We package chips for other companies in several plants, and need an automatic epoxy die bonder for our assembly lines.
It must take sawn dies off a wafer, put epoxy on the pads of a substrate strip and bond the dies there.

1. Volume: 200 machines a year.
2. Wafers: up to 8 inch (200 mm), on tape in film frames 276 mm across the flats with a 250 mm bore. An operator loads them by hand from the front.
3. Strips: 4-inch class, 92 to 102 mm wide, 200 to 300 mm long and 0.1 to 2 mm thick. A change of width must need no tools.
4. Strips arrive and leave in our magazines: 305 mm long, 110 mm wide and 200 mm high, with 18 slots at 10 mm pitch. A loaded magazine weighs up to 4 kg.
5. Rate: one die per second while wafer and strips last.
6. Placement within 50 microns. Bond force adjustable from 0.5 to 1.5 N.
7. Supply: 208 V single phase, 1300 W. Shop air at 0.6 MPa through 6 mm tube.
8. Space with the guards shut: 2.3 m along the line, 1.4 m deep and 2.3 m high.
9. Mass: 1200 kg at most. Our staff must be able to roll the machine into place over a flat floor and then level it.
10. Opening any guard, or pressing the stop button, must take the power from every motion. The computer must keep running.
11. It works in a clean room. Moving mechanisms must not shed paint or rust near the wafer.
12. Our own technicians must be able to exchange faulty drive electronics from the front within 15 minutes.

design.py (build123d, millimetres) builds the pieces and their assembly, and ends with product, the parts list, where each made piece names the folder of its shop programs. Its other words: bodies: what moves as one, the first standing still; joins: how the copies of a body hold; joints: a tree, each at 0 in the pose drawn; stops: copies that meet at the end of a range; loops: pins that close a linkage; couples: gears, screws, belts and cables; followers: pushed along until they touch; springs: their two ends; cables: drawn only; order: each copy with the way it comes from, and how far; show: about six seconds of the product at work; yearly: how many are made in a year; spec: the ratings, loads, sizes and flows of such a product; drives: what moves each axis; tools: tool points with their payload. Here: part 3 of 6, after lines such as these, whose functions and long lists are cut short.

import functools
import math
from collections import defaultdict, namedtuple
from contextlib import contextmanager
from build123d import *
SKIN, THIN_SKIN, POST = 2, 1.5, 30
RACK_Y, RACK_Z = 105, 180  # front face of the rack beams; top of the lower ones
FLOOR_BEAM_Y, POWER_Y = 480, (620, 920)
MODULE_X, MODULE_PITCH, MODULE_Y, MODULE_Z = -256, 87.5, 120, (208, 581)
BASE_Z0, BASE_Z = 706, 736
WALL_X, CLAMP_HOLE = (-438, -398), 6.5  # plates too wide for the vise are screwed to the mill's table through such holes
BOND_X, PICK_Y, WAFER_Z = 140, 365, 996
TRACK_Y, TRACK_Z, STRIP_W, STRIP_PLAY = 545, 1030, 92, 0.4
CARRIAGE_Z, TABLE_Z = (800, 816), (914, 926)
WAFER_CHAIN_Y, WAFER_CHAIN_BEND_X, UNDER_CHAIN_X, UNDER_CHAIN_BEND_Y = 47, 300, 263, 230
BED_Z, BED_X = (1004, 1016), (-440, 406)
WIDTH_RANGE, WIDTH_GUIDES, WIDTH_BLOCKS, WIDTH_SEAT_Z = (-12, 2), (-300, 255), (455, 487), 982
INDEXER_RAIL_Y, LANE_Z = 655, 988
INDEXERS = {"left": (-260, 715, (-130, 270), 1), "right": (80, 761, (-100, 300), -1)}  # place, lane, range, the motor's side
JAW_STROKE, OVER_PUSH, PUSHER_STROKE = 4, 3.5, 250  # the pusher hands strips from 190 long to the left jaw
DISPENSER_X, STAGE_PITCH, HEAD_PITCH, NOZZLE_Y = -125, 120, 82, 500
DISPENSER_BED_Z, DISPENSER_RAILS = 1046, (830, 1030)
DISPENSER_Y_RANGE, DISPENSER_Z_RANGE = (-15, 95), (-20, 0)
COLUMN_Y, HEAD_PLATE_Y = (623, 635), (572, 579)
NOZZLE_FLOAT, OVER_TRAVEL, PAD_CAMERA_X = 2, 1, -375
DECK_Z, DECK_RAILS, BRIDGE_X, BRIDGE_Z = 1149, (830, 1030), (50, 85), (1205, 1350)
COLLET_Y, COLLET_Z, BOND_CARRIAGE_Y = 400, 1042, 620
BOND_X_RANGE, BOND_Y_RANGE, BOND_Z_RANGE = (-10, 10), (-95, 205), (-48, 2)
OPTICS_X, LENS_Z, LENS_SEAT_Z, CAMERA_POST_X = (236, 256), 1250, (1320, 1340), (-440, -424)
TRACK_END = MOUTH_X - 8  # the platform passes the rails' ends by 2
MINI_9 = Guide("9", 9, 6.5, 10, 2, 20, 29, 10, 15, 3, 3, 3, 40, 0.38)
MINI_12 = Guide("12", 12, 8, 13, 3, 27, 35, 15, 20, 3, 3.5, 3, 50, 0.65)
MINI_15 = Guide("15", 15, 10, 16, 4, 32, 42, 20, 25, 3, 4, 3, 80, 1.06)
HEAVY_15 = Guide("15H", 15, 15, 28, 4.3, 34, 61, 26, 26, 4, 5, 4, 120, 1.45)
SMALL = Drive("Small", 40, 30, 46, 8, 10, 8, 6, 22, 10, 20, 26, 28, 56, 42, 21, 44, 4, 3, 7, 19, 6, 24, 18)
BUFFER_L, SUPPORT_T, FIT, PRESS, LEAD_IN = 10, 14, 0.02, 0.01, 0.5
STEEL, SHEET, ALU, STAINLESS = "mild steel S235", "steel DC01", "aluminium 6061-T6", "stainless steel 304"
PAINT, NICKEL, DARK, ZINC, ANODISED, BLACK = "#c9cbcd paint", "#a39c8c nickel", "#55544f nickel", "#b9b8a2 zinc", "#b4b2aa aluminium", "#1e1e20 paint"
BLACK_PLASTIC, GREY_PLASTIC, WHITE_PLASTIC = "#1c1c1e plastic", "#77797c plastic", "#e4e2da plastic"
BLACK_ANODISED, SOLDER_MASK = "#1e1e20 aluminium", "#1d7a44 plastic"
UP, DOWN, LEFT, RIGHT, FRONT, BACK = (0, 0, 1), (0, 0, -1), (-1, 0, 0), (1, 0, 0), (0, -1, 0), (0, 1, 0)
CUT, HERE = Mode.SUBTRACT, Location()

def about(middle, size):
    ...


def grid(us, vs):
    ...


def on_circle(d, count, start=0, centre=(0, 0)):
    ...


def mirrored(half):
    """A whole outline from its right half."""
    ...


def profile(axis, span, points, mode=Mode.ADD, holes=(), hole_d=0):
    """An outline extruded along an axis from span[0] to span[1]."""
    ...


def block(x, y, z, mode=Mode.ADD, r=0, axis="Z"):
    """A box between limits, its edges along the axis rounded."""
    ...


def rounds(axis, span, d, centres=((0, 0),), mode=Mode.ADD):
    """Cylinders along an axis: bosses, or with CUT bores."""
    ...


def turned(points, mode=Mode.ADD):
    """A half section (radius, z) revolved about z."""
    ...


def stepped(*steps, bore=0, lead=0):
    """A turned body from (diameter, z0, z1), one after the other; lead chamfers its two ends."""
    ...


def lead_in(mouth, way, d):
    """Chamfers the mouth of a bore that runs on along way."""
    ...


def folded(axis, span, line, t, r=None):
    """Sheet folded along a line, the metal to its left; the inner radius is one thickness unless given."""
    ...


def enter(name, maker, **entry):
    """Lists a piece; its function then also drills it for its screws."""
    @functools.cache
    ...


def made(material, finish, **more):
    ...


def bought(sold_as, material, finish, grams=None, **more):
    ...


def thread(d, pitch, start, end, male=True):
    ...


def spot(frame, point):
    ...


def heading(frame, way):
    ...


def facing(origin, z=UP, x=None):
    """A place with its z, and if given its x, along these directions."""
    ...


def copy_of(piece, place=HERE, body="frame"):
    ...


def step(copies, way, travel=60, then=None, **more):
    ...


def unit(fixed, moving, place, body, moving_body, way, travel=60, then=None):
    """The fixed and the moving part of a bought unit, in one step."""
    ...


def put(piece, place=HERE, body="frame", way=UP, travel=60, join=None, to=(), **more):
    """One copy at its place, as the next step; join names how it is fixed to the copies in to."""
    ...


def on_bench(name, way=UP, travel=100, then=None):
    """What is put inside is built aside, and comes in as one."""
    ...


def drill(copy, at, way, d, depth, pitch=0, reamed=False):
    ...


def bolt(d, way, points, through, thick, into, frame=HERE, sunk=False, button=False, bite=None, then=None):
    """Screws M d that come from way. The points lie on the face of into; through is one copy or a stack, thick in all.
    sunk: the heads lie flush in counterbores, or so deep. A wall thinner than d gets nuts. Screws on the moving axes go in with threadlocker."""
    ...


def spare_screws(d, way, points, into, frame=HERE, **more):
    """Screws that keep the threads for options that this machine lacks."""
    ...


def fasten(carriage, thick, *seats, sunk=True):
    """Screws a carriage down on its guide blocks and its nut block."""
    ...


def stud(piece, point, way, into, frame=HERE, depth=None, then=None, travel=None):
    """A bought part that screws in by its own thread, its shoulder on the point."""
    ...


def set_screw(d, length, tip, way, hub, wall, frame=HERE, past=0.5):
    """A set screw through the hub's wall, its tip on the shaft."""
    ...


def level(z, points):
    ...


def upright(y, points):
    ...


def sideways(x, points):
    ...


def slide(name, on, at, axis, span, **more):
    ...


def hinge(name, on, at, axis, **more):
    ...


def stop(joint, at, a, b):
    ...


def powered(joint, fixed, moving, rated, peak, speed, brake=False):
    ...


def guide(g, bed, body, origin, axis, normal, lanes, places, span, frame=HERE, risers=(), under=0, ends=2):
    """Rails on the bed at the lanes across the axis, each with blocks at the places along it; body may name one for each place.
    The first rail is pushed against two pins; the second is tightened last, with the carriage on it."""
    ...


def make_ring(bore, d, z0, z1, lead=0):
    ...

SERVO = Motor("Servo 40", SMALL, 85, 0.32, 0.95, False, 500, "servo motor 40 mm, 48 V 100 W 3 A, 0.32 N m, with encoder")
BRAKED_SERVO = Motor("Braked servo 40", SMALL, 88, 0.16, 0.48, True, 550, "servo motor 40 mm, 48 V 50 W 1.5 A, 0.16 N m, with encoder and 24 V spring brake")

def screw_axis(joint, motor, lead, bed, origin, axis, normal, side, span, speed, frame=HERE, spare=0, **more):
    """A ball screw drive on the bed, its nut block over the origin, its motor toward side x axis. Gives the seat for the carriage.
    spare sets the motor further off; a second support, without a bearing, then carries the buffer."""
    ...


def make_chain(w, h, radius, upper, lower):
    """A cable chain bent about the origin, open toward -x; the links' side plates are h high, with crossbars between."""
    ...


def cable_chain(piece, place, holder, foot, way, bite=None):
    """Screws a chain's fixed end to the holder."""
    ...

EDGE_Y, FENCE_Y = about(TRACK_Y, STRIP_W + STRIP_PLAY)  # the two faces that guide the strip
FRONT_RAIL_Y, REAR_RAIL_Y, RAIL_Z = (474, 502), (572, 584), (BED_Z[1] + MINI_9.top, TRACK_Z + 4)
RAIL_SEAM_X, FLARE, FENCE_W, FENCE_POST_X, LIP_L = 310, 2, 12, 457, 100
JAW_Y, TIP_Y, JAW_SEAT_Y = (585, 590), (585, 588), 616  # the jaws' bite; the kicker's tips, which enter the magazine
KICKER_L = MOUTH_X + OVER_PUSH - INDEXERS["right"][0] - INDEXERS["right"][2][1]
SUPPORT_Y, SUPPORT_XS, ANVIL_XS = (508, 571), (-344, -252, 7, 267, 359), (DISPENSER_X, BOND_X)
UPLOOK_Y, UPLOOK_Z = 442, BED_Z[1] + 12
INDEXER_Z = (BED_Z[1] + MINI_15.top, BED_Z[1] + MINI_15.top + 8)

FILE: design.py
@made(ALU, NICKEL)
def make_fence_post():
    with BuildPart() as post:
        y, low = (REAR_RAIL_Y[0], FENCE_Y + FENCE_W), BED_Z[1] - 8
        profile("X", about(0, 28), [(y[0], low), (y[1], low), (y[1], RAIL_Z[0]), (FENCE_Y, RAIL_Z[0]), (FENCE_Y, BED_Z[1]), (y[0], BED_Z[1])])
    return post.part


@made(STEEL, DARK)
def make_support_plate():
    with BuildPart() as plate:
        block(about(0, 90), SUPPORT_Y, (BED_Z[1], TRACK_Z))
        block(about(0, 16), SUPPORT_Y, (TRACK_Z - 1, TRACK_Z), CUT)
    return plate.part


@made(STEEL, DARK)
def make_anvil():
    with BuildPart() as anvil:  # takes the bond force of 2 N at most, so it stays soft
        block(about(0, 160), SUPPORT_Y, (BED_Z[1], TRACK_Z))
        block(about(0, 130), (SUPPORT_Y[0] + 7, SUPPORT_Y[1] - 7), (BED_Z[1], TRACK_Z - 4), CUT, r=6)  # vacuum chamber
        rounds("Z", (BED_Z[1], TRACK_Z), 1.5, grid([15.5 * k - 54.25 for k in range(8)], [SUPPORT_Y[0] + 13.5 + 12 * k for k in range(4)]), CUT)
    return anvil.part


@bought("push-in fitting M5 for 4 mm tube", "brass", "nickel", threads=[thread(5, 0.8, (0, 0, 0), (0, 0, -4))])
def make_air_fitting():
    with BuildPart() as fitting:
        stepped((5, -4, 0), (8, 0, 12), bore=2.5)
        rounds("Z", (2, 12), 4.1, mode=CUT)
    return fitting.part


@made(ALU, NICKEL)
def make_mirror_housing():
    with BuildPart() as housing:
        block((BOND_X - 70, BOND_X + 22), about(UPLOOK_Y, 28), (BED_Z[1], UPLOOK_Z + 12))
        block(about(BOND_X, 24), about(UPLOOK_Y, 22), (UPLOOK_Z - 8, UPLOOK_Z + 12), CUT, r=3.5)
        rounds("X", (BOND_X - 70, BOND_X - 10), 14, [(UPLOOK_Y, UPLOOK_Z)], CUT)
        lead_in((BOND_X - 70, UPLOOK_Y, UPLOOK_Z), RIGHT, 14)
    return housing.part


@bought("right-angle mirror prism 16", "glass", "#9cc4cc glass")
def make_mirror_prism():
    with BuildPart() as prism:
        profile("Y", about(UPLOOK_Y, 16), [(BOND_X - 8, UPLOOK_Z - 8), (BOND_X + 8, UPLOOK_Z - 8), (BOND_X + 8, UPLOOK_Z + 8)])
    return prism.part


@bought("miniature camera 12 V 2 W with telecentric lens", "aluminium", BLACK, 70)
def make_uplook_camera():
    with BuildPart() as camera:
        stepped((10, -12, 0), (18, 24, 52), (14 - FIT, 52, 90), lead=LEAD_IN)
        block(about(0, 22), about(0, 22), (0, 24), r=2)
    return camera.part


def fit_track(f):
    beam = f["indexer beam"] = put("Indexer beam")
    for pedestal in f["pedestals"]:
        bolt(6, UP, level(LANE_Z - 20, grid([pedestal.place.position.X], (705, 775))), beam, 20, pedestal, sunk=True)
    width = screw_axis("track width", SERVO, 2, f["wall"], (sum(WALL_X) / 2, sum(FRONT_RAIL_Y) / 2, WIDTH_SEAT_Z), BACK, UP, -1, WIDTH_RANGE, 10)
    with on_bench("track bed"):  # the rear rail is screwed on from below, so that the strip runs on an unbroken face
        rail, middle = put("Rear track rail"), sum(REAR_RAIL_Y) / 2
        bed = f["track bed"] = put("Track bed", way=DOWN)
        bolt(3, DOWN, level(BED_Z[1], grid(range(-385, 400, 110), [middle])), bed, 12, rail, sunk=True)
        f["fence posts"] = [put("Fence post", Pos(x, 0), way=DOWN) for x in about(0, 2 * FENCE_POST_X)]
        for post in f["fence posts"]:
            bolt(3, DOWN, level(BED_Z[1], grid(about(0, 16), [middle])), post, 8, rail, post.place, sunk=True)
    bolt(6, UP, level(BED_Z[0], grid(range(-360, 400, 144), [677])), bed, 12, beam, sunk=True)
    bolt(6, UP, level(BED_Z[0], grid([sum(WALL_X) / 2], (555, 605))), bed, 12, f["wall"], sunk=True)
    seats = guide(MINI_9, bed, "track width", (0, 0, BED_Z[1]), BACK, UP, [-x for x in WIDTH_GUIDES], WIDTH_BLOCKS, WIDTH_RANGE)
    for name, xs, pitch in (("Support plate", SUPPORT_XS, 60), ("Anvil", ANVIL_XS, 146)):
        for x in xs:
            plate = put(name, Pos(x, 0))
            bolt(3, UP, level(BED_Z[1], zip(about(x, pitch), (SUPPORT_Y[0] + 8, SUPPORT_Y[1] - 8))), plate, TRACK_Z - BED_Z[1], bed, sunk=True)
            if name == "Anvil":
                stud("Air fitting", (x - 40, SUPPORT_Y[0], BED_Z[1] + 5), FRONT, plate, depth=8, then=(0, 0, 300))
    with on_bench("front rail"):
        outlet, rail, high = put("Exit rail", body="track width"), put("Front rail", body="track width"), RAIL_Z[1] - RAIL_Z[0]
        bolt(3, UP, level(RAIL_Z[0], grid((RAIL_SEAM_X - 28, RAIL_SEAM_X - 8), (479, 492))), rail, high, outlet, sunk=True)
    fasten(rail, high, *seats, width)
    for x, holder in ((-TRACK_END, rail), (TRACK_END - LIP_L, outlet)):
        bolt(3, UP, level(RAIL_Z[1], grid((x + 28, x + 72), [484])), put("Top lip", Pos(x, 0), "track width"), THIN_SKIN, holder, button=True, bite=4.5)
    with on_bench("uplook camera"):
        housing = put("Mirror housing")
        put("Mirror prism", join="glue", to=[housing])
        put("Uplook camera", facing((BOND_X - 122, UPLOOK_Y, UPLOOK_Z), RIGHT, BACK), way=LEFT)
        set_screw(4, 5, (BOND_X - 55, UPLOOK_Y, UPLOOK_Z + 7), UP, housing, 5)
    bolt(3, UP, level(BED_Z[1], [(BOND_X - 25, UPLOOK_Y - 10.5), (BOND_X + 17, UPLOOK_Y)]), housing, 24, bed, sunk=False, bite=6)


@made(ALU, NICKEL)
def make_indexer_carriage():
    with BuildPart() as carriage:  # its nose passes under the fence, and is the lower jaw
        profile("X", about(0, 60), [*lower_jaw(), (JAW_SEAT_Y + 11, INDEXER_Z[0]), (784, INDEXER_Z[0]), (784, INDEXER_Z[1]), (JAW_SEAT_Y + 6, INDEXER_Z[1]), (JAW_SEAT_Y + 6, INDEXER_Z[0])])
    return carriage.part


def lower_jaw():
    clear, under, low = FENCE_Y + FENCE_W + 2, RAIL_Z[0] - 2, BED_Z[1] + 2
    return [(clear, INDEXER_Z[0]), (clear, under), (JAW_Y[1], under), (JAW_Y[1], TRACK_Z), (JAW_Y[0], TRACK_Z), (JAW_Y[0], low), (JAW_SEAT_Y + 11, low)]


JAW_SLIDE = f"miniature guided air cylinder, bore 6, stroke {JAW_STROKE}, spring return, with reed switch"


@bought(JAW_SLIDE, "stainless steel", "stainless steel")
def make_jaw_slide():
    with BuildPart() as body:
        block(about(0, 40), (JAW_SEAT_Y + 6, JAW_SEAT_Y + 19), (INDEXER_Z[1], INDEXER_Z[1] + 24))
        block(about(0, 10.1), (JAW_SEAT_Y + 6, JAW_SEAT_Y + 12), (INDEXER_Z[1] + 6, INDEXER_Z[1] + 20), CUT)
    return body.part


@bought(JAW_SLIDE, "stainless steel", "ground steel")
def make_jaw_slide_table():
    with BuildPart() as table:
        block(about(0, 28), (JAW_SEAT_Y, JAW_SEAT_Y + 5.9), (INDEXER_Z[1] + 2, INDEXER_Z[1] + 24))
        block(about(0, 10), (JAW_SEAT_Y + 5.9, JAW_SEAT_Y + 11.9), (INDEXER_Z[1] + 6 + JAW_STROKE, INDEXER_Z[1] + 20))
    return table.part


def upper_jaw():
    """Shut, it still clears the fence by 2."""
    z, back = TRACK_Z + JAW_STROKE, JAW_SEAT_Y
    profile("X", about(0, 40), [(JAW_Y[0], z), (JAW_Y[1], z), (JAW_Y[1], z + 6), (back, z + 6), (back, z + 26), (back - 4, z + 26), (back - 4, z + 10), (JAW_Y[0], z + 10)])
    return z


def finger(x0, x1, z):
    """Its tip is narrow enough to pass between the magazine's ribs."""
    profile("Z", z, [(x0, JAW_Y[0]), (x1, JAW_Y[0]), (x1, TIP_Y[1]), (x1 - 10, TIP_Y[1]), (x1 - 20, JAW_Y[1]), (x0, JAW_Y[1])])


@made(STAINLESS, "stainless steel")
def make_upper_jaw():
    with BuildPart() as jaw:
        upper_jaw()
    return jaw.part


@made(STAINLESS, "stainless steel")
def make_kicker_jaw():
    with BuildPart() as jaw:  # shut on the shoe behind a finished strip, its finger pushes that right into the magazine
        z = upper_jaw()
        finger(20, KICKER_L, (z, z + 6))
    return jaw.part


@made(STAINLESS, "stainless steel")
def make_kicker_shoe():
    with BuildPart() as shoe:  # it reaches 3 further than the finger, and carries the strip's tail in front of it
        profile("X", (30, 38), [*lower_jaw(), (JAW_SEAT_Y + 11, INDEXER_Z[0])])
        finger(38, KICKER_L + 3, (TRACK_Z - 6, TRACK_Z))
    return shoe.part


def fit_indexers(f):
    names = [f"{name} indexer" for name in INDEXERS]
    nuts = [screw_axis(name, SERVO, 10, f["indexer beam"], (x, lane, LANE_Z), RIGHT, UP, side, span, 500) for name, (x, lane, span, side) in zip(names, INDEXERS.values())]
    (left, _, left_span, _), (right, _, right_span, _) = INDEXERS.values()
    seats = guide(MINI_15, f["track bed"], names, (0, 0, BED_Z[1]), RIGHT, UP, [INDEXER_RAIL_Y], [left, right], (left_span[0], right_span[1]))
    for name, x, seat, nut in zip(names, (left, right), seats, nuts):
        at, jaw = Pos(x, 0), name + " jaw"
        with on_bench(name):
            carriage = put("Indexer carriage", at, name)
            if x == right:
                bolt(3, RIGHT, sideways(30, grid(about(JAW_SEAT_Y, 11), [RAIL_Z[0] - 1])), put("Kicker shoe", at, name, RIGHT), 8, carriage, at)
            body, table = unit("Jaw slide", "Jaw slide table", at, name, jaw, UP)
            bolt(3, DOWN, level(INDEXER_Z[1], grid(about(0, 28), [JAW_SEAT_Y + 15.5])), carriage, 8, body, at, sunk=True)
        fasten(carriage, 8, seat, nut)
        f["jaw slides"].append((carriage, body, table))
        box_unit("Hose union", at * Pos(0, 690, INDEXER_Z[1]), carriage, 3, 5)
        box_unit("Switch amplifier", at * Pos(0, 738, INDEXER_Z[1]), carriage, 3, 5)
    fence = put("Fence")
    for post in f["fence posts"]:
        bolt(3, UP, level(RAIL_Z[0], grid(about(0, 16), [FENCE_Y + FENCE_W / 2])), fence, RAIL_Z[1] - RAIL_Z[0], post, post.place)
    for piece, (carriage, body, table) in zip(("Upper jaw", "Kicker jaw"), f["jaw slides"]):
        at, jaw = carriage.place, table.body
        upper = put(piece, at, jaw)
        bolt(3, FRONT, upright(JAW_SEAT_Y, grid(about(0, 18), [INDEXER_Z[1] + 14])), upper, 4, table, at, bite=4)
        slide(jaw, carriage.body, spot(at, (0, JAW_SEAT_Y + 6, INDEXER_Z[1] + 12)), UP, (-JAW_STROKE, 0))
        stop(jaw, 0, body, table)
        stop(jaw, -JAW_STROKE, carriage, upper)
        powered(jaw, body, table, 12, 14, 130)


# ---------------------------------------------------------------- Dispensers: two XYZ stages on one bed

STAGE_Z = DISPENSER_BED_Z + SMALL.top  # underside of the X carriages
SLIDE_Z = STAGE_Z + 12 + SMALL.top  # underside of the Y slides
HEAD_BOARD, BOARD_T, SPACER_L = (58, 22, 49), 1.6, 6  # length, width, pitch of its holes
NOZZLE_Z, SEAT_Z = TRACK_Z - OVER_TRAVEL - DISPENSER_Z_RANGE[0], (1070, 1086)
FLOAT_Z, HEEL_Z = 1125, (1099, 1105)  # the syringe holder's guide block, and the heel that it hangs by


def ribbed_bed(x, y, floor):
    """A plate with a rib along each long edge for the size 15 rails; the screws lie between."""
    top = floor + SMALL.top - HEAVY_15.top
    profile("X", x, [(y[0] + 4, floor - 16), (y[1], floor - 16), (y[1], top), (y[1] - 40, top), (y[1] - 40, floor), (y[0] + 40, floor), (y[0] + 40, top), (y[0] + 4, top)])


@made(STEEL, NICKEL)
def make_dispenser_bed():
    with BuildPart() as bed:
        ribbed_bed((-430, 45), (DISPENSER_RAILS[0] - 20, DISPENSER_RAILS[1] + 20), DISPENSER_BED_Z)
    return bed.part


@made(STAINLESS, "stainless steel")
def make_chain_shelf():
    with BuildPart() as shelf:
        y = DISPENSER_RAILS[1] + 20
        folded("X", (-420, 135), [(y + 46, DISPENSER_BED_Z), (y, DISPENSER_BED_Z), (y, DISPENSER_BED_Z - 20)], SKIN)
        block((-165, -85), (y + 14, y + 38), (DISPENSER_BED_Z - SKIN, DISPENSER_BED_Z), CUT, r=5)  # cable way
    return shelf.part


@made(ALU, NICKEL)
def make_dispenser_carriage():
    with BuildPart() as carriage:
        floor, top = STAGE_Z + 12, SLIDE_Z - MINI_15.top
        profile("Y", (745, DISPENSER_RAILS[1] + 20), mirrored([(54, STAGE_Z), (54, top), (31, top), (31, floor)]))
    return carriage.part


@made(STAINLESS, "stainless steel")
def make_chain_bracket():
    with BuildPart() as bracket:
        y = DISPENSER_RAILS[1] + 20
        folded("X", about(0, 26), [(y + 44, SLIDE_Z), (y, SLIDE_Z), (y, STAGE_Z + 1)], SKIN)
    return bracket.part


@bought("cable chain 18 x 36, radius 50", "PA6", BLACK_PLASTIC)
def make_stage_chain():
    return make_chain(36, 18, 50, 185, 112)


@made(ALU, NICKEL)
def make_dispenser_slide():
    with BuildPart() as slide_plate:
        y = COLUMN_Y[1]
        profile("X", about(0, 118), [(y, SLIDE_Z), (895, SLIDE_Z), (895, SLIDE_Z + 14), (y + 20, SLIDE_Z + 14), (y + 20, SLIDE_Z + 56), (y, SLIDE_Z + 56)])
    return slide_plate.part


@made(ALU, NICKEL)
def make_dispenser_column():
    with BuildPart() as column:
        block(about(0, HEAD_PITCH - 2), COLUMN_Y, (1078, 1325))
        for x in (-31.25, 31.25):
            block(about(x, 17.5), (HEAD_PLATE_Y[1] + MINI_9.top, COLUMN_Y[0]), (1078, 1248))
    return column.part


@made(ALU, NICKEL)
def make_dispenser_plate():
    with BuildPart() as plate:  # its tongue carries the leads up to the chain
        profile("Y", HEAD_PLATE_Y, mirrored([(HEAD_PITCH / 2 - 0.5, 1087), (HEAD_PITCH / 2 - 0.5, 1270), (14, 1270, 8), (14, 1345)]))
    return plate.part


@made(ALU, NICKEL)
def make_syringe_holder():
    with BuildPart() as holder:  # behind the nozzle it rises, to clear the indexer's jaw when right down
        back, nose, under = HEAD_PLATE_Y[0] - MINI_9.top, NOZZLE_Y + 15, SEAT_Z[1] + 2
        profile("X", about(0, 34), [(NOZZLE_Y - 14, SEAT_Z[0]), (nose, SEAT_Z[0]), (nose, under, 3), (back - 2, under), (back - 2, HEEL_Z[0], 4), (back + 8, HEEL_Z[0]), (back + 8, HEEL_Z[1]), (back, HEEL_Z[1], 4),
                                    (back, 1155), (back - 26, 1155), (back - 26, 1100, 6), (NOZZLE_Y + 11, 1100), (NOZZLE_Y + 11, SEAT_Z[1], 4), (NOZZLE_Y - 14, SEAT_Z[1])])
    return holder.part


@bought("touch-down contact with carbide button, 24 V 10 mA, shut by 0.3 N, with lead", "brass", "nickel", 8)
def make_touch_switch():
    with BuildPart() as switch:  # the holder's weight of 2.7 N keeps it shut until the nozzle lands
        y = HEAD_PLATE_Y[0]
        block(about(0, 12), (y - 9, y), (SEAT_Z[1] + 2, HEEL_Z[0] - 2))
        block(about(0, 28), (y - 2, y), (SEAT_Z[1] + 2, HEEL_Z[0] - 2), r=2, axis="Y")
        rounds("Z", (HEEL_Z[0] - 2, HEEL_Z[0]), 3, [(0, y - 5)])
    return switch.part


@bought("syringe 5 mL with air adapter and steel nozzle, luer adapter M8", "PP", "#d9d4c4 plastic", threads=[thread(8, 1.25, (0, 0, 0), (0, 0, -14))])
def make_syringe():
    with BuildPart() as syringe:
        tip = NOZZLE_Z - SEAT_Z[1]
        turned([(0.3, tip), (0.7, tip), (0.7, -24), (3, -20), (3, -14), (4, -14), (4, 0), (7, 0), (7, 70), (10, 70), (10, 78), (2, 78), (2, 86), (1, 86), (1, 69), (6, 69), (6, 4), (0.3, 0)])
    return syringe.part


@bought("LED side lamp 24 V 1 W", "ABS", "#3a3b40 plastic")
def make_nozzle_lamp():
    with BuildPart() as lamp:
        y = NOZZLE_Y - 14
        profile("X", about(0, 34), [(y, SEAT_Z[1]), (y - 6, SEAT_Z[1]), (y - 6, 1075), (y - 26, 1066, 4), (y - 26, 1058), (y, 1058)])
    return lamp.part


@made("FR4", SOLDER_MASK)
def make_head_board():
    with BuildPart() as board:
        block(about(0, HEAD_BOARD[0]), about(0, HEAD_BOARD[1]), (0, BOARD_T), r=1)
    return board.part


@bought("spacer sleeve 6 x 3.2 x 6", "aluminium", "aluminium")
def make_board_spacer():
    return make_ring(3.2, 6, 0, SPACER_L)


def mount_board(piece, place, holes, holder, bite=None):
    """A board on sleeves over the holder's face; place lies on that face."""
    out = heading(place, UP)
    step([copy_of("Board spacer", place * Pos(*p), holder.body) for p in holes], out, 20)
    board = put(piece, place * Pos(0, 0, SPACER_L), holder.body, out, 30)
    bolt(3, UP, level(0, holes), board, SPACER_L + BOARD_T, holder, place, bite=bite)
    return board

@bought("P-clip for a bundle of 18, hole 3.4", "PA6", WHITE_PLASTIC)
def make_cable_clip():
    with BuildPart() as clip:
        rounds("Z", about(0, 10), 21, [(0, -10.5)])
        block((0, 20), (-1.5, 0), about(0, 10))
        rounds("Z", about(0, 10), 18, [(0, -10.5)], CUT)
    return clip.part


@bought("cable chain 14 x 26, radius 39", "PA6", BLACK_PLASTIC)
def make_head_chain():
    return make_chain(26, 14, 39, 75, 55)


def fit_dispensers(f):
    bed, rear = put("Dispenser bed"), DISPENSER_RAILS[1] + 20
    for pedestal in f["pedestals"][:2]:
        bolt(8, UP, level(DISPENSER_BED_Z - 16, grid([pedestal.place.position.X], (862, 995))), bed, 16, pedestal, sunk=True)
    shelf = put("Chain shelf", way=BACK)
    bolt(4, BACK, upright(rear, grid((-380, -200, 20), [DISPENSER_BED_Z - 11])), shelf, SKIN, bed, button=True)
    names, xs = ("left dispenser", "right dispenser"), about(DISPENSER_X, STAGE_PITCH)
    nuts = [screw_axis(names[0] + " x", SERVO, 10, bed, (xs[0], 895, DISPENSER_BED_Z), RIGHT, UP, -1, (-STAGE_PITCH, 0), 300),
            screw_axis(names[1] + " x", SERVO, 10, bed, (xs[1], 945, DISPENSER_BED_Z), RIGHT, UP, -1, (-STAGE_PITCH, 50), 300, spare=STAGE_PITCH, after={names[0] + " x": -STAGE_PITCH})]
    runners = guide(HEAVY_15, bed, [n + " x" for n in names], (0, 0, STAGE_Z - HEAVY_15.top), RIGHT, UP, DISPENSER_RAILS, xs, (-STAGE_PITCH, 50))
    for k, (name, x, head_x) in enumerate(zip(names, xs, about(DISPENSER_X, HEAD_PITCH))):
        stage, head, inward = Pos(x, 0), Pos(head_x, 0), 1 - 2 * k
        carriage = put("Dispenser carriage", stage, name + " x")
        fasten(carriage, 12, *runners[k::2], nuts[k])
        bracket = put("Chain bracket", stage * Pos(40 * inward, 0), name + " x", BACK)
        bolt(3, BACK, upright(rear, grid([40 * inward], (STAGE_Z + 9, STAGE_Z + 29))), bracket, SKIN, carriage, stage, button=True)
        seats = guide(MINI_15, carriage, name + " y", (0, 0, SLIDE_Z - MINI_15.top), BACK, UP, about(0, 84), (790, 870), DISPENSER_Y_RANGE, stage)
        seats.append(screw_axis(name + " y", SERVO, 10, carriage, (0, 835, STAGE_Z + 12), BACK, UP, 1, DISPENSER_Y_RANGE, 500, stage))
        slide_plate = put("Dispenser slide", stage, name + " y")
        fasten(slide_plate, 14, *seats)
        column = put("Dispenser column", head, name + " y", FRONT)
        bolt(5, FRONT, upright(COLUMN_Y[1], grid(about(0, 20), (SLIDE_Z + 9, SLIDE_Z + 47))), column, 12, slide_plate, head, sunk=True)
        seats = guide(MINI_9, column, name + " z", (0, HEAD_PLATE_Y[1] + MINI_9.top, 0), UP, FRONT, about(0, 60), (1125, 1230), DISPENSER_Z_RANGE, head)
        seats.append(screw_axis(name + " z", BRAKED_SERVO, 4, column, (0, COLUMN_Y[0], 1227), UP, FRONT, 1, DISPENSER_Z_RANGE, 200, head))
        plate = put("Dispenser plate", head, name + " z", FRONT)
        fasten(plate, HEAD_PLATE_Y[1] - HEAD_PLATE_Y[0], *seats, sunk=False)
        touch, switch = name + " touch", put("Touch switch", head, name + " z", FRONT)
        bolt(2.5, FRONT, upright(HEAD_PLATE_Y[0], grid(about(0, 20), [SEAT_Z[1] + 6.5])), switch, 2, plate, head, bite=4)
        runner, = guide(MINI_9, plate, touch, (0, HEAD_PLATE_Y[0], 0), UP, FRONT, [0], [FLOAT_Z], (0, NOZZLE_FLOAT), head, ends=FLOAT_Z - MINI_9.block_l / 2 - HEEL_Z[1] - NOZZLE_FLOAT)
        holder = put("Syringe holder", head, touch, FRONT)
        fasten(holder, 26, runner)
        slide(touch, name + " z", spot(head, (0, HEAD_PLATE_Y[0], FLOAT_Z)), UP, (0, NOZZLE_FLOAT), holds_by="load")
        stop(touch, 0, holder, switch)
        stop(touch, NOZZLE_FLOAT, holder, runner.rail)
        lamp = put("Nozzle lamp", head, touch, FRONT)
        bolt(3, FRONT, upright(NOZZLE_Y - 14, grid(about(0, 22), [1081])), lamp, 6, holder, head)
        mount_board("Head board", head * facing((0, HEAD_PLATE_Y[0], 1190), FRONT, RIGHT), grid(about(0, HEAD_BOARD[2]), [0]), plate)
        drill(holder, spot(head, (0, NOZZLE_Y, SEAT_Z[1])), DOWN, 8, SEAT_Z[1] - SEAT_Z[0], 1.25)
        put("Syringe", head * Pos(0, NOZZLE_Y, SEAT_Z[1]), touch)
        clip = put("Cable clip", head * Pos(0, HEAD_PLATE_Y[0], 1252) * Rot(0, 90 - 90 * inward, 0), name + " z", FRONT)
        bolt(3, FRONT, [(15 * inward, HEAD_PLATE_Y[0], 1252)], clip, 1.5, plate, head, button=True, bite=5)
        chain = put("Head chain", head * facing((0, COLUMN_Y[1] - 32, 1385), BACK, UP), name + " y", travel=120)
        bolt(3, BACK, [(0, COLUMN_Y[1], 1317)], chain, 2, column, head)
    for x, way in ((-320, LEFT), (70, RIGHT)):
        place = facing((x, rear + 24, DISPENSER_BED_Z + 59), UP, way)
        cable_chain("Stage chain", place, shelf, (-105, 0, -59), BACK)


# ---------------------------------------------------------------- Bond stage and optics

BOND_CARRIAGE_Z = DECK_Z + SMALL.top
ARM_X, HEAD_FRAME_Y = (BRIDGE_X[1] + MINI_15.top, BRIDGE_X[1] + MINI_15.top + 8), (435, 445)
BOND_RAIL_ZS, BOND_BLOCKS, BOND_Z_BLOCK = (1226, 1290), about(BOND_CARRIAGE_Y, 70), 1153
SHELF_ZS, HEAD_TOP = ((1085, 1091), (1134, 1140)), (1228, 1238)
ARM_Y, ARM_LOW = (BOND_CARRIAGE_Y - 55, BOND_CARRIAGE_Y + 75), BRIDGE_Z[0] + 3  # the arm passes over the bond carriage
COIL_Y, CHANNEL_X, MOTOR_Z = about(BOND_CARRIAGE_Y, 150), (26, 88), BRIDGE_Z[1] + 8
CHANNEL_Y = (COIL_Y[0] + BOND_Y_RANGE[0] - 4, COIL_Y[1] + BOND_Y_RANGE[1] + 4)
DAMPER_Z, DAMPER_STROKE, DAMPER_REACH, BOND_CHAIN = 1326, 12, 34, (138, 915, 49)  # the chain's x, its bend's y and outer radius


@made(STEEL, NICKEL)
def make_bond_deck():
    with BuildPart() as deck:
        ribbed_bed((50, 390), (DECK_RAILS[0] - 20, DECK_RAILS[1] + 20), DECK_Z)
    return deck.part


@made(ALU, NICKEL)
def make_bond_carriage():
    with BuildPart() as carriage:
        block((BRIDGE_X[0], 218), (DECK_RAILS[0] - 20, DECK_RAILS[1] + 20), (BOND_CARRIAGE_Z, BRIDGE_Z[0]))
    return carriage.part


@made(ALU, NICKEL)
def make_bridge():
    with BuildPart() as bridge:
        block(BRIDGE_X, (ARM_Y[0] + BOND_Y_RANGE[0] - DAMPER_REACH, DECK_RAILS[1] + 20), BRIDGE_Z)
        for y in ((480, 535), (550, 630), (645, 725), (740, 775)):
            for z in ((1240, 1274), (1304, 1334)):
                block(BRIDGE_X, y, z, CUT, r=7, axis="X")
    return bridge.part


LINEAR_MOTOR = "ironless linear motor, air cooled, 48 V 4 A, 80 N, 300 N peak"


@made(ALU, NICKEL)
def make_magnet_shelf():
    with BuildPart() as shelf:
        block((CHANNEL_X[0], BRIDGE_X[1]), CHANNEL_Y, (BRIDGE_Z[1], MOTOR_Z))
    return shelf.part


@bought(LINEAR_MOTOR, "steel", NICKEL)
def make_magnet_channel():
    with BuildPart() as channel:
        block(CHANNEL_X, CHANNEL_Y, (MOTOR_Z, MOTOR_Z + 30))
        block((CHANNEL_X[1] - 51, CHANNEL_X[1]), CHANNEL_Y, (MOTOR_Z + 11, MOTOR_Z + 19), CUT)
    return channel.part


@bought(LINEAR_MOTOR, "epoxy and copper", BLACK, 330)
def make_motor_coil():
    with BuildPart() as coil:  # 150 x 50 of it lie in the field: 11 kPa at 80 N
        block((CHANNEL_X[1] - 50, ARM_X[0]), COIL_Y, (MOTOR_Z + 12, MOTOR_Z + 18))
        block((CHANNEL_X[1] + 2, ARM_X[0]), COIL_Y, (MOTOR_Z + 5, MOTOR_Z + 25))
    return coil.part


@made(STEEL, NICKEL)
def make_damper_block():
    with BuildPart() as bracket:
        block((BRIDGE_X[1], ARM_X[1] + 7), about(0, 20), about(DAMPER_Z, 24))
    return bracket.part


# The head's 2.3 kg bring 7.2 J at 2.5 m/s, and the motor's 300 N add 3.6 J over the stroke.
@bought(f"hydraulic shock absorber M14 x 1.5 with lock nut, stroke {DAMPER_STROKE}, 20 J", "steel", "blackened steel", 65, threads=[thread(14, 1.5, (0, 0, 0), (0, 0, -20))])
def make_damper():
    with BuildPart() as damper:
        end = DAMPER_STROKE - DAMPER_REACH
        stepped((10, -DAMPER_REACH, 4 - DAMPER_REACH), (4, 4 - DAMPER_REACH, end), (12, end, -20), (14, -20, 45))
        profile("Z", (0, 5), on_circle(19.6, 6))
    return damper.part


@bought("cable chain 18 x 36, radius 40", "PA6", BLACK_PLASTIC)
def make_bond_chain():
    return make_chain(36, 18, 40, 250, 92)


@made(ALU, ANODISED)
def make_chain_lug():
    with BuildPart() as lug:  # takes the chain's moving end
        top = BRIDGE_Z[0] + 2 * BOND_CHAIN[2]
        block((ARM_X[1], BOND_CHAIN[0] + 18), (ARM_Y[1] - 24, ARM_Y[1]), (top, top + 10))
    return lug.part


@bought("steel tape scale, gold plated, 20 micron pitch, 340 long", "steel", "gold")
def make_bond_scale():
    with BuildPart() as tape:
        block((BRIDGE_X[1], BRIDGE_X[1] + 0.3), (505, 845), (1338, 1346))
    return tape.part


@bought("optical read head 5 V 0.1 A, 0.1 micron", "aluminium", BLACK)
def make_read_head():
    with BuildPart() as head:
        block(about(0, 34), about(0, 13), (0, 14.9), r=1)
    return head.part


@made(ALU, ANODISED)
def make_bond_arm():
    with BuildPart() as arm:
        y, top = ARM_Y, MOTOR_Z + 28
        profile("X", ARM_X, [(HEAD_FRAME_Y[0], 1150), (470, 1150), (y[0], ARM_LOW, 10), (y[1], ARM_LOW), (y[1], top), (y[0], top), (y[0], 1300, 10), (480, HEAD_TOP[1], 10), (HEAD_FRAME_Y[0], HEAD_TOP[1])])
        block(ARM_X, about(BOND_CARRIAGE_Y, 80), (1248, 1268), CUT, r=8, axis="X")
    return arm.part


@made(ALU, BLACK_ANODISED)
def make_head_frame():
    with BuildPart() as frame:
        y = HEAD_FRAME_Y
        profile("X", (ARM_X[1], BOND_X + 28), [(y[0], 1074), (y[1], 1074), (y[1], HEAD_TOP[1]), (COLLET_Y - 19, HEAD_TOP[1]), (COLLET_Y - 19, HEAD_TOP[0]), (y[0], HEAD_TOP[0])])
    return frame.part


@made(ALU, ANODISED)
def make_head_slide():
    with BuildPart() as carrier:
        front, back = COLLET_Y - 14, HEAD_FRAME_Y[0] - MINI_12.top
        (a, b), (c, d) = SHELF_ZS
        profile("X", about(BOND_X, 30), [(front, a), (back, a), (back, 1168), (back - 6, 1168), (back - 6, d), (front, d), (front, c), (back - 6, c), (back - 6, b), (front, b)])
        block(about(BOND_X, 7), (front - 5, COLLET_Y + 3.5), SHELF_ZS[0], CUT, r=3.4)
    return carrier.part


VOICE_COIL = "voice coil actuator, stroke 50, 48 V 1.5 A, 8 N, with magnetic lift spring and encoder"


@bought(VOICE_COIL, "steel", "grey steel", 240)
def make_voice_coil_magnet():
    with BuildPart() as magnet:
        stepped((30, 1152, HEAD_TOP[0]))
        rounds("Z", (1152, 1214), 20.6, mode=CUT)
    return magnet.part


@bought(VOICE_COIL, "copper and polyimide", "copper", 35)
def make_voice_coil():
    with BuildPart() as coil:
        block(about(0, 12), (-10, 16), (SHELF_ZS[1][1], 1149))
        stepped((20, 1149, 1211), bore=16)
    return coil.part


COLLET_MOTOR = "hollow-shaft three-phase stepper motor NEMA 8, 0.6 A, 0.02 N m, with encoder and vacuum union"


@bought(COLLET_MOTOR, "aluminium", BLACK, 55)
def make_collet_motor():
    with BuildPart() as motor:
        block(about(0, 20), about(0, 20), (SHELF_ZS[0][1], 1121), r=2)
        stepped((9, 1121, 1129))
        rounds("Z", (SHELF_ZS[0][1], 1126), 5.1, mode=CUT)
        rounds("Z", (1126, 1129), 2, mode=CUT)
    return motor.part


@bought(COLLET_MOTOR, "stainless steel", "ground steel")
def make_collet_motor_rotor():
    return make_ring(2, 5, 1072, 1125.5)


@made("stainless steel 303", "stainless steel")
def make_collet_holder():
    with BuildPart() as holder:
        stepped((3, COLLET_Z + 4, COLLET_Z + 9), (5, COLLET_Z + 9, 1068), (11, 1068, 1082), bore=1.5)
        rounds("Z", (1072, 1082), 5.02, mode=CUT)
        rounds("Z", (1058, 1072), 3, mode=CUT)
    return holder.part


@bought("reflective index sensor 24 V 10 mA, with lead", "PC", BLACK_PLASTIC, 2)
def make_collet_sensor():
    with BuildPart() as sensor:  # sees the holder's set screw go by
        block((7, 15), (-13, 2), (SHELF_ZS[0][0] - 3, SHELF_ZS[0][0]))
        block((7, 15), (-4, 2), (1074, SHELF_ZS[0][0]))
    return sensor.part


@bought("rubber die collet, tip 1.5, push fit on 3", "rubber", "#b8b4a8 rubber")
def make_collet():
    with BuildPart() as collet:
        turned([(0.3, 0), (0.75, 0), (3, 3), (3, 9), (1.5, 9), (1.5, 4), (0.3, 4)])
    return collet.part


@made("aluminium 5052-H32", BLACK_ANODISED)
def make_head_cover():
    with BuildPart() as cover:
        x, front = (ARM_X[1] - THIN_SKIN, BOND_X + 28 + THIN_SKIN), COLLET_Y - 23
        folded("Z", (1172, HEAD_TOP[1]), [(x[0], HEAD_FRAME_Y[0] - 1), (x[0], front), (x[1], front), (x[1], HEAD_FRAME_Y[0] - 1)], THIN_SKIN)
        for k, high in enumerate((22, 34, 40, 40, 34, 22)):
            block((x[0], x[0] + THIN_SKIN), about(front + 14 + 6.5 * k, 3.5), about(1200, high), CUT, r=1.7, axis="X")
    return cover.part


@made(STEEL, NICKEL)
def make_optics_arm():
    with BuildPart() as arm:
        foot = DECK_Z + SMALL.top - HEAVY_15.top
        profile("X", OPTICS_X, [(810, foot), (850, foot), (850, 1205, 10), (1010, 1205, 10), (1010, foot), (1050, foot), (1050, 1260), (900, 1370), (335, 1370), (335, 1295), (720, 1280, 10), (810, 1220, 10)])
    return arm.part


def lens_holder(x, seat):
    block(sorted((x + math.copysign(20, x - seat), seat)), about(0, 40), LENS_SEAT_Z)
    rounds("Z", LENS_SEAT_Z, 30, [(x, 0)], CUT)
    lead_in((x, 0, LENS_SEAT_Z[0]), UP, 30)


@made(ALU, BLACK_ANODISED)
def make_lens_holder():
    with BuildPart() as holder:
        lens_holder(BOND_X, OPTICS_X[0])
    return holder.part


@made(ALU, BLACK_ANODISED)
def make_short_lens_holder():
    with BuildPart() as holder:
        lens_holder(PAD_CAMERA_X, CAMERA_POST_X[1])
    return holder.part


@made(ALU, NICKEL)
def make_camera_post():
    with BuildPart() as post:  # its camera finds the pads as the left jaw brings the strip in
        foot, top = BED_Z[1] + 14, LENS_SEAT_Z[1]
        profile("X", CAMERA_POST_X, [(612, BED_Z[1]), (688, BED_Z[1]), (688, foot), (648, foot, 8), (648, top), (TRACK_Y - 20, top), (TRACK_Y - 20, top - 24), (612, top - 50, 10)])
    return post.part


@bought("zoom lens, C mount, with LED ring light 24 V 3 W", "aluminium", "#2a2622 paint", 260)
def make_lens():
    with BuildPart() as lens:
        stepped((40, 0, 16), (32, 16, 40), (35, 40, 56), (33, 56, 70), (30 - FIT, 70, 118), lead=LEAD_IN)
        rounds("Z", (0, 6), 24, mode=CUT)
    return lens.part


# Zoomed out to a strip's whole width, a pixel is 18 microns, and pads are matched to a fifth of that.
@bought("industrial camera, 5328 x 4608 pixels, 12 V 3 W, C mount", "aluminium", BLACK, 70, threads=[thread(25.4, 0.794, (0, 0, 0), (0, 0, -4))])
def make_camera():
    with BuildPart() as camera:
        stepped((25.4, -4, 0))
        block(about(0, 29), about(0, 29), (0, 30), r=3)
    return camera.part


def fit_bond_stage(f):
    with on_bench("bond deck"):
        deck = put("Bond deck")
        seats = guide(HEAVY_15, deck, "bond x", (0, 0, BOND_CARRIAGE_Z - HEAVY_15.top), LEFT, UP, [-y for y in DECK_RAILS], (-185, -120), BOND_X_RANGE)
        seats.append(screw_axis("bond x", SERVO, 10, deck, (125, sum(DECK_RAILS) / 2, DECK_Z), RIGHT, UP, 1, BOND_X_RANGE, 500))
        optics = put("Optics arm")
        bolt(8, DOWN, level(BOND_CARRIAGE_Z - HEAVY_15.top, grid([sum(OPTICS_X) / 2], DECK_RAILS)), deck, 32, optics, sunk=True)
    for pedestal in f["pedestals"][2:]:
        bolt(8, UP, level(DECK_Z - 16, grid([pedestal.place.position.X], (870, 990))), deck, 16, pedestal, sunk=True)
    head = Pos(BOND_X, COLLET_Y)
    with on_bench("bridge", UP, 250):
        carriage, bridge = put("Bond carriage", body="bond x"), put("Bridge", body="bond x")
        bolt(6, DOWN, level(BRIDGE_Z[0], grid([sum(BRIDGE_X) / 2], (830, 900, 965, 1030))), carriage, 12, bridge, sunk=True)
        shelf = put("Magnet shelf", body="bond x")
        bolt(5, UP, level(BRIDGE_Z[1], grid([sum(BRIDGE_X) / 2], (462, 542, 637, 790, 885))), shelf, 8, bridge, sunk=True)
        channel, coil = unit("Magnet channel", "Motor coil", HERE, "bond x", "bond y", UP)
        bolt(4, UP, level(MOTOR_Z, grid([CHANNEL_X[0] + 5.5], range(465, 900, 105))), channel, 30, shelf, bite=6)
        put("Bond scale", body="bond x", way=RIGHT, join="glue", to=[bridge])
        runners = guide(MINI_15, bridge, "bond y", (BRIDGE_X[1], 0, 0), BACK, RIGHT, BOND_RAIL_ZS, BOND_BLOCKS, BOND_Y_RANGE, ends=DAMPER_STROKE + 2)
        with on_bench("bond arm", RIGHT):
            arm = put("Bond arm", body="bond y")
            lug = put("Chain lug", body="bond y", way=RIGHT)
            bolt(3, LEFT, sideways(ARM_X[1], grid(about(ARM_Y[1] - 12, 12), [BRIDGE_Z[0] + 2 * BOND_CHAIN[2] + 5])), arm, 8, lug, sunk=True)
            reader = put("Read head", facing((ARM_X[0], BOND_CARRIAGE_Y, 1342), LEFT, BACK), "bond y", LEFT)
            bolt(3, RIGHT, sideways(ARM_X[0], grid(about(BOND_CARRIAGE_Y, 22), [1342])), arm, 8, reader, sunk=True)
            frame = put("Head frame", body="bond y", way=RIGHT)
            bolt(4, LEFT, sideways(ARM_X[1], grid([sum(HEAD_FRAME_Y) / 2], (1162, 1192, 1222))), arm, 8, frame)
            runner, = guide(MINI_12, frame, "bond z", (BOND_X, HEAD_FRAME_Y[0], 0), DOWN, FRONT, [0], [-BOND_Z_BLOCK], [-v for v in BOND_Z_RANGE[::-1]], ends=0)
            for travel, z in zip(BOND_Z_RANGE, about(BOND_Z_BLOCK, MINI_12.block_l + 7)):
                stop("bond z", travel, runner.into, stud("Buffer", (BOND_X, HEAD_FRAME_Y[0], z + travel), FRONT, frame))
            carrier = put("Head slide", body="bond z", way=FRONT)
            fasten(carrier, 6, runner)
            magnet, winding = unit("Voice coil magnet", "Voice coil", head, "bond y", "bond z", FRONT)
            bolt(3, UP, level(HEAD_TOP[0], grid(about(0, 18), [0])), frame, 10, magnet, head, sunk=True)
            drill(frame, (BOND_X, COLLET_Y + 9, HEAD_TOP[1]), DOWN, 6, 10)  # its lead
            bolt(3, FRONT, [(0, 16, 1144.5)], winding, 26, carrier, head, bite=4)
            motor, rotor = unit("Collet motor", "Collet motor rotor", head, "bond z", "collet", FRONT)
            bolt(2, DOWN, level(SHELF_ZS[0][1], [(u, u) for u in about(0, 16)]), carrier, 6, motor, head)
            bolt(2, DOWN, [(11, -9, SHELF_ZS[0][0])], put("Collet sensor", head, "bond z", DOWN), 3, carrier, head, bite=3)
            holder = put("Collet holder", head, "collet", DOWN)
            set_screw(3, 3, (0, -2.5, 1077), FRONT, holder, 3, head)
            put("Collet", head * Pos(0, 0, COLLET_Z), "collet", DOWN, 20, "press", [holder])
            place = facing((BOND_X + 9, COLLET_Y - 14, 1112.5), FRONT, UP)
            bolt(3, UP, level(0, grid(about(0, HEAD_BOARD[2]), [0])), put("Head board", place, "bond z", FRONT), BOARD_T, carrier, place, bite=3.5)
            cover = put("Head cover", body="bond y", way=FRONT)
            for x, way in ((ARM_X[1], LEFT), (BOND_X + 28, RIGHT)):
                bolt(3, way, sideways(x, grid((392, 422), [sum(HEAD_TOP) / 2])), cover, THIN_SKIN, frame, button=True)
        fasten(arm, 8, *runners)
        bolt(4, RIGHT, sideways(ARM_X[0], grid(about(BOND_CARRIAGE_Y, 70), [MOTOR_Z + 15])), arm, 8, coil, sunk=True, bite=7)
        for travel, edge, way in zip(BOND_Y_RANGE, ARM_Y, (FRONT, BACK)):
            face = edge + travel + DAMPER_REACH * way[1]
            bracket = put("Damper block", Pos(0, face - 10 * way[1]), "bond x", RIGHT)
            bolt(5, LEFT, sideways(BRIDGE_X[1], grid([0], about(DAMPER_Z, 13))), bridge, BRIDGE_X[1] - BRIDGE_X[0], bracket, bracket.place, sunk=True, bite=7)
            stop("bond y", travel, arm, stud("Damper", (sum(ARM_X) / 2, face, DAMPER_Z), way, bracket, depth=20, travel=DAMPER_REACH + 2))
    fasten(carriage, 12, *seats)
    cable_chain("Bond chain", facing((*BOND_CHAIN[:2], BRIDGE_Z[0] + BOND_CHAIN[2]), UP, BACK), carriage, (-85, 0, -BOND_CHAIN[2]), BACK)
    slide("bond y", "bond x", (BRIDGE_X[1], BOND_CARRIAGE_Y, BOND_RAIL_ZS[1]), BACK, BOND_Y_RANGE)
    slide("bond z", "bond y", (BOND_X, HEAD_FRAME_Y[0], BOND_Z_BLOCK), UP, BOND_Z_RANGE)
    hinge("collet", "bond z", (BOND_X, COLLET_Y, 1100), UP, range=[-180, 180])
    powered("bond y", channel, coil, 80, 300, 2500)
    powered("bond z", magnet, winding, 8, 24, 500)
    powered("collet", motor, rotor, 0.02, 0.03, 1000)
    post = put("Camera post")
    bolt(6, UP, level(BED_Z[1], grid([sum(CAMERA_POST_X) / 2], (663, 679))), post, 14, f["track bed"], bite=11)
    for holder, x, y, arm, seat, way in (("Lens holder", BOND_X, PICK_Y, optics, OPTICS_X[0], RIGHT), ("Lens holder", BOND_X, TRACK_Y, optics, OPTICS_X[0], RIGHT),
                                         ("Short lens holder", PAD_CAMERA_X, TRACK_Y, post, CAMERA_POST_X[1], LEFT)):
        with on_bench(f"camera at {x}, {y}", UP):
            clamp = put(holder, Pos(0, y))
            lens = put("Lens", Pos(x, y, LENS_Z), way=DOWN)
            set_screw(4, 5, (x, y - 15, sum(LENS_SEAT_Z) / 2), FRONT, clamp, 5)
            stud("Camera", (x, y, LENS_Z + 118), UP, lens, depth=5)
        bolt(5, way, sideways(seat, grid(about(y, 24), [sum(LENS_SEAT_Z) / 2])), arm, 16 if arm is post else 20, clamp, sunk=True)


# ---------------------------------------------------------------- Supply, driver rack, computer, wiring and pneumatics

DRIVER_BOARD, CONTROL_BOARD, INTERFACE_BOARD = (256, 204), (150, 204), (164, 108)
BOARD_AT, BRIDGE_US, SUPPLY_U = (284, 395), (-87, -29, 29, 87), -120  # a module board's middle (y, z); places along it
CARD_AT, SIGNAL_AT, TERMINAL_AT = (-12, 20), (15, 20), (0, 91)  # a bridge's plugs, along and across; the lower row is turned round
CONTROL_POSTS = grid(about(0, 116), (-95, -9, 9, 95))
DRIVER_POSTS = CONTROL_POSTS + grid(about(0, 244), about(0, 120)) + [(SUPPLY_U - 2, 13)]  # one beside every plug and terminal
FIELD_PLUGS, CONTROL_CARD_AT, CONTROL_SUPPLY_AT, CHAIN_PLUG_AT = grid([-66], (76, 54, 32, -32, -54, -76)), (64, 50), (0, -92), (-20, 92)
PASSES, PASS_PITCH = grid((-38, 0, 38), about(0, 53)), 18  # the pairs of plugs on an interface board, and the distance within a pair
PEG_D, PEGS = 3, (24, 38.8)  # the locating pegs of a pair of Mega-Fit plugs
COMMANDS_AT, BOARD_SUPPLY_AT, VALVES_AT, INTERFACE_POSTS = (-74, -8), (-74, 24), (74, 0), grid(about(0, 154), about(0, 76)) + grid(about(0, 38), [0])
BOX_UNITS = {  # what it is sold as; width, depth, height; grams; finish
    "Transformer": ("isolating transformer 208 V to 220 V, 1500 VA", (180, 150, 170), 21000, "#4b4d4a paint"),
    "Motor supply": ("enclosed power supply 48 V 21 A 1000 W, 42 A peak, with fan", (127, 240, 64), 2200, "aluminium"),
    "Logic supply": ("enclosed power supply 24 V 10 A 240 W", (100, 200, 50), 900, "aluminium"),
    "Contactor": ("DC contactor 48 V 50 A, coil 24 V, with mirror contact", (45, 75, 85), 380, GREY_PLASTIC),
    "Inrush limiter": ("precharge module 48 V 50 A: 10 ohm, bridged after 0.4 s", (45, 75, 50), 210, GREY_PLASTIC),
    "Safety relay": ("two-channel safety relay 24 V, with feedback loop", (24, 95, 110), 220, "#d8b21c plastic"),
    "Breaker": ("two-pole circuit breaker 240 V 10 A", (36, 80, 70), 240, WHITE_PLASTIC),
    "Fuse block": ("fuse block, four ways 48 V 12 A slow", (60, 36, 60), 160, GREY_PLASTIC),
    "Mains filter": ("covered mains filter 250 V 10 A", (70, 44, 56), 320, PAINT),
    "Terminal block": ("fused terminal block, 24 V, 2 A a way", (70, 36, 24), 70, "#8fa08a plastic"),
    "Air regulator": ("filter regulator 0.1 to 0.8 MPa with gauge, 6 mm ports", (42, 42, 96), 260, WHITE_PLASTIC),
    "Valve manifold": ("manifold of four solenoid valves and four vacuum generators with flow sensor, 24 V 8 W", (76, 60, 84), 620, "#b9bcc0 plastic"),
    "Pressure switch": ("digital vacuum switch 24 V, with foot", (26, 30, 70), 60, "#9fb0bf plastic"),
    "Hose union": ("triple push-in union for 4 mm tube, with foot", (36, 26, 12), 14, WHITE_PLASTIC),
    "Switch amplifier": ("reed switch amplifier 24 V", (30, 30, 14), 18, BLACK_PLASTIC),
    "Ejector valve": ("solenoid valve 5/2, 24 V 1 W", (22, 16, 22), 18, "#cfc8b4 plastic"),
    "Flow control": ("inline flow control valve for 6 mm tube, with foot", (36, 11, 12), 6, WHITE_PLASTIC),
    "Dispense controller": ("time-pressure dispense controller 24 V 20 W", (210, 190, 110), 3200, "#aeb0ae paint"),
    "Hood switch": ("coded magnetic safety switch, two contacts, 24 V, on within 5, off beyond 10", (36, 14, 13), 12, BLACK_PLASTIC),
    "Door switch": ("coded magnetic safety switch with door stop and 18 N latch, two contacts, 24 V", (36, 14, 13), 16, BLACK_PLASTIC),
    "Switch magnet": ("coded actuator for a magnetic safety switch", (36, 14, 13), 14, BLACK_PLASTIC),
    "Keyboard": ("compact keyboard, USB", (280, 110, 16), 420, BLACK_PLASTIC),
    "Computer board": ("industrial computer with motion and I/O cards for 32 axes, frame grabber and its own supply, 220 V 250 W", (300, 300, 110), 4200, SOLDER_MASK)}


def make_box_unit(name):
    """A bought unit on its mounting foot, which stands out at both ends."""
    w, d, h = BOX_UNITS[name][1]
    with BuildPart() as box:
        block(about(0, w + 24), about(0, min(d, 40)), (0, 2), r=2)
        block(about(0, w), about(0, d), (0, h), r=min(w, d, 40) / 8)
    return box.part


def box_unit(name, place, holder, d=4, bite=None):
    sold_as, size, grams, finish = BOX_UNITS[name]
    enter(name, lambda: make_box_unit(name), bought=sold_as, material="steel and plastics", finish=finish, grams=grams)
    box = put(name, place, holder.body, heading(place, UP), 30)
    bolt(d, UP, level(0, grid(about(0, size[0] + 13), [0])), box, 2, holder, place, bite=bite)
    return box


@made("galvanised steel DX51D", ZINC)
def make_power_plate():
    with BuildPart() as plate:
        block(about(0, 720), POWER_Y, (RACK_Z, RACK_Z + 3), r=6)
    return plate.part


POWER_UNITS = (("Transformer", -230, 790), ("Motor supply", -10, 780), ("Logic supply", 140, 780), ("Fuse block", 255, 690), ("Contactor", 252, 760), ("Safety relay", 255, 860),
               ("Breaker", 320, 840), ("Breaker", 320, 750), ("Contactor", -290, 665), ("Inrush limiter", -200, 665))


def fit_power(f):
    with on_bench("power plate", UP, 10, (0, 600, 0)):
        plate = put("Power plate")
        for name, *at in POWER_UNITS:
            box_unit(name, Pos(*at, RACK_Z + 3), plate, 6 if name == "Transformer" else 4)
    for beam in f["floor beams"][2:]:
        bolt(6, UP, level(RACK_Z, grid(about(0, 690), [beam.place.position.Y])), plate, 3, beam)


@made(STEEL, DARK)
def make_valve_shelf():
    with BuildPart() as shelf:
        block((WALL_X[1], -187), (130, 420), (815, 829))
    return shelf.part


@made(ALU, NICKEL)
def make_loader_shelf():
    with BuildPart() as shelf:  # with its guide and flag, the seat of a wafer loader that is not fitted
        block((156, 455), (-10, 24), (954, 960))
    return shelf.part


@made(ALU, BLACK_ANODISED)
def make_loader_guide():
    with BuildPart() as bar:
        block((156, 450), (6, 22), (960, 976))
    return bar.part


@made(STAINLESS, "stainless steel")
def make_sensor_flag():
    with BuildPart() as flag:
        profile("Y", (4, 6), mirrored([(11, 961), (11, 970), (6, 970), (6, 984)]))
        rounds("Y", (4, 6), 3, [(0, 979)], CUT)
    return flag.part


@bought("inline hybrid connector pair, size 17, 4 poles 20 A and 8 poles 3 A, with saddle", "brass", "nickel", 45)
def make_inline_connector():
    with BuildPart() as connector:
        for x, d in (((-32, 32), 9), ((-22, 22), 15), ((-14, -4), 19), ((4, 14), 19)):
            rounds("X", x, d, [(0, 11)])
        block(about(0, 8), about(0, 12), (0, 5))
        block((-4, 43), about(0, 8), (0, 1.4))
    return connector.part


def inline_connector(place, holder, bite=None):
    connector = put("Inline connector", place, holder.body, heading(place, UP), 30)
    bolt(3, UP, [(38, 0, 0)], connector, 1.4, holder, place, bite=bite)


PRESSURE_SWITCH_XS = (-300, -267)


def fit_front_fittings(f):
    with on_bench("valve shelf", FRONT, 460):
        shelf = put("Valve shelf")
        box_unit("Air regulator", Pos(-345, 370, 829), shelf)
        box_unit("Valve manifold", Pos(-255, 370, 829), shelf)
        for x in PRESSURE_SWITCH_XS:
            box_unit("Pressure switch", Pos(x, 305, 829) * Rot(0, 0, 90), shelf, 3)
        spare_screws(4, UP, level(829, [(-386, 142), (-343, 146), (-311, 146), (-326, 172), (-200, 150), (-312, 258)]), shelf, button=True)
    bolt(6, LEFT, sideways(WALL_X[1], grid((160, 275, 400), [822])), f["wall"], WALL_X[1] - WALL_X[0], shelf, sunk=True)
    for x in (-429, -407):
        inline_connector(facing((x, 55, 840), FRONT, UP), f["wall"])
    inline_connector(Pos(2, WAFER_CHAIN_Y, CARRIAGE_Z[0] + 3), f["wafer carriage"], 4)
    for point in ((5, 30), (12, 54), (228, 30)):
        inline_connector(Pos(*point, BASE_Z), f["Right base"])
    box_unit("Ejector valve", Pos(-54, 8, BASE_Z), f["Right base"], 3)
    box_unit("Flow control", Pos(122, 0, BASE_Z - 22), f["Right base"], 3, 5)
    shelf = put("Loader shelf")
    bar = put("Loader guide")
    bolt(4, UP, level(954, grid((367, 382), [14])), [bar, shelf], 22, f["right column"], sunk=True)
    bolt(3, UP, level(960, [(175, 14)]), bar, 16, shelf, sunk=True, bite=5)
    bolt(2.5, FRONT, upright(6, grid(about(231, 13), [965.5])), put("Sensor flag", Pos(231, 0), way=FRONT), 2, bar)


INTERFACE_XS, DUCT_XS, WINDOW_Z = (-290, -125, 75, 255), (-207, -35, 165), 992


@made("galvanised steel DX51D", ZINC)
def make_interface_panel():
    with BuildPart() as panel:
        block((-400, 380), (1030, 1030 + SKIN), (745, 1020), r=5, axis="Y")
        for x in INTERFACE_XS:  # cable ways
            block(about(x, 70), (1030, 1030 + SKIN), about(WINDOW_Z, 32), CUT, r=10, axis="Y")
    return panel.part


@made("FR4", SOLDER_MASK)
def make_interface_board():
    with BuildPart() as board:
        block(about(0, INTERFACE_BOARD[0]), about(0, INTERFACE_BOARD[1]), (0, BOARD_T), r=2)
        rounds("Z", (0, BOARD_T), PEG_D, [peg for x, y in PASSES for peg in grid(about(x, PEGS[0]), about(y, PEGS[1]))], CUT)
    return board.part


@bought("slotted wiring duct 36 x 36 with lid, 220 long", "PVC", GREY_PLASTIC)
def make_wiring_duct():
    with BuildPart() as duct:
        block(about(0, 220), about(0, 36), (0, 36))
        block(about(0, 220), about(0, 33), (2, 34.5), CUT)
        with Locations(*[(14 * k - 98, 0, 20) for k in range(15)]):
            Box(6, 40, 22, mode=CUT)
    return duct.part


def fit_rear_wiring(f):
    panel, face = put("Interface panel", way=BACK), 1030 + SKIN
    for pedestal in f["pedestals"]:
        bolt(5, BACK, upright(1030, grid([pedestal.place.position.X], (800, 1000))), panel, SKIN, pedestal, button=True)
    for x in INTERFACE_XS:
        mount_board("Interface board", facing((x, face, 900), BACK, UP), INTERFACE_POSTS, panel)
    ducts = [(facing((x, face, 900), BACK, UP), panel) for x in DUCT_XS] + [(Pos(x, face + 20, BASE_Z), f["Rear base"]) for x in (-120, 135)]
    for place, holder in ducts:
        duct = put("Wiring duct", place, way=BACK)
        bolt(4, UP, level(0, grid(about(0, 140), [0])), duct, 2, holder, place, button=True, bite=4)
        for x in about(0, 140):  # reached with the lid off
            drill(duct, spot(place, (x, 0, 36)), heading(place, DOWN), 9, 2)
    box_unit("Terminal block", Pos(-320, 1074, BASE_Z), f["Rear base"])
    box_unit("Mains filter", Pos(360, 1066, BASE_Z), f["Rear base"])


def module_front():
    """A module's face, stepped forward to a tab on each rack beam."""
    top, foot = MODULE_Z[1] + 9, MODULE_Z[0] - 8
    folded("X", about(0, MODULE_PITCH - 1), [(RACK_Y, 155), (RACK_Y, foot - THIN_SKIN), (MODULE_Y + THIN_SKIN, foot - THIN_SKIN), (MODULE_Y + THIN_SKIN, top + THIN_SKIN), (RACK_Y, top + THIN_SKIN), (RACK_Y, 641)], THIN_SKIN)
    block((18, 50), (MODULE_Y - 1, MODULE_Y + 3), (foot + 8, foot + 30), CUT, r=4, axis="Y")  # the supply harness goes in here


HANDLE_ROD = (8, 34, 16)  # diameter, stand-off and bend radius
TRAY_X, FACE_Y, HANDLE_ZS, D_SUB_ZS = -41, (MODULE_Y, MODULE_Y + THIN_SKIN), (228, 566), (480, 440, 400, 360, 320, 280)
LAMP_ZS, LAMP_PITCH, FLAT_PLUGS, EARTH_SCREW = (301, 497), 6, grid([-6], (482, 283)), (28, 575)
CHAIN_TERMINAL, D_SUB = (-15, 572), (25, 532)


@made(SHEET, ZINC)
def make_driver_panel():
    with BuildPart() as panel:
        module_front()
        rounds("Y", FACE_Y, 3, grid([-36], [z + LAMP_PITCH * (k - 6.5) for z in LAMP_ZS for k in range(14)]), CUT)  # status lamps
        block(about(-15, 16), FACE_Y, about(240, 20), CUT, axis="Y")
        for x, z in FLAT_PLUGS:
            block(about(x, 8), FACE_Y, about(z, 30), CUT, axis="Y")
    return panel.part


@made(SHEET, "#c2bb8e zinc")
def make_control_panel():
    with BuildPart() as panel:
        module_front()
        for z in D_SUB_ZS:
            block(about(-15, 16), FACE_Y, about(z, 20), CUT, axis="Y")
        block(about(CHAIN_TERMINAL[0], 8), FACE_Y, about(CHAIN_TERMINAL[1], 14), CUT, axis="Y")
        block(about(D_SUB[0], 8), FACE_Y, about(D_SUB[1], 30), CUT, axis="Y")
    return panel.part


@made("galvanised steel DX51D", ZINC)
def make_module_tray():
    with BuildPart() as tray:
        folded("Z", MODULE_Z, [(40, 420), (TRAY_X, 420), (TRAY_X, FACE_Y[1]), (TRAY_X + 16, FACE_Y[1])], THIN_SKIN)
        block((TRAY_X - 1, TRAY_X + 17), (FACE_Y[0], FACE_Y[1] + 2 * THIN_SKIN), (MODULE_Z[0] + 32, MODULE_Z[1] - 30), CUT)  # room for the lamps
    return tray.part
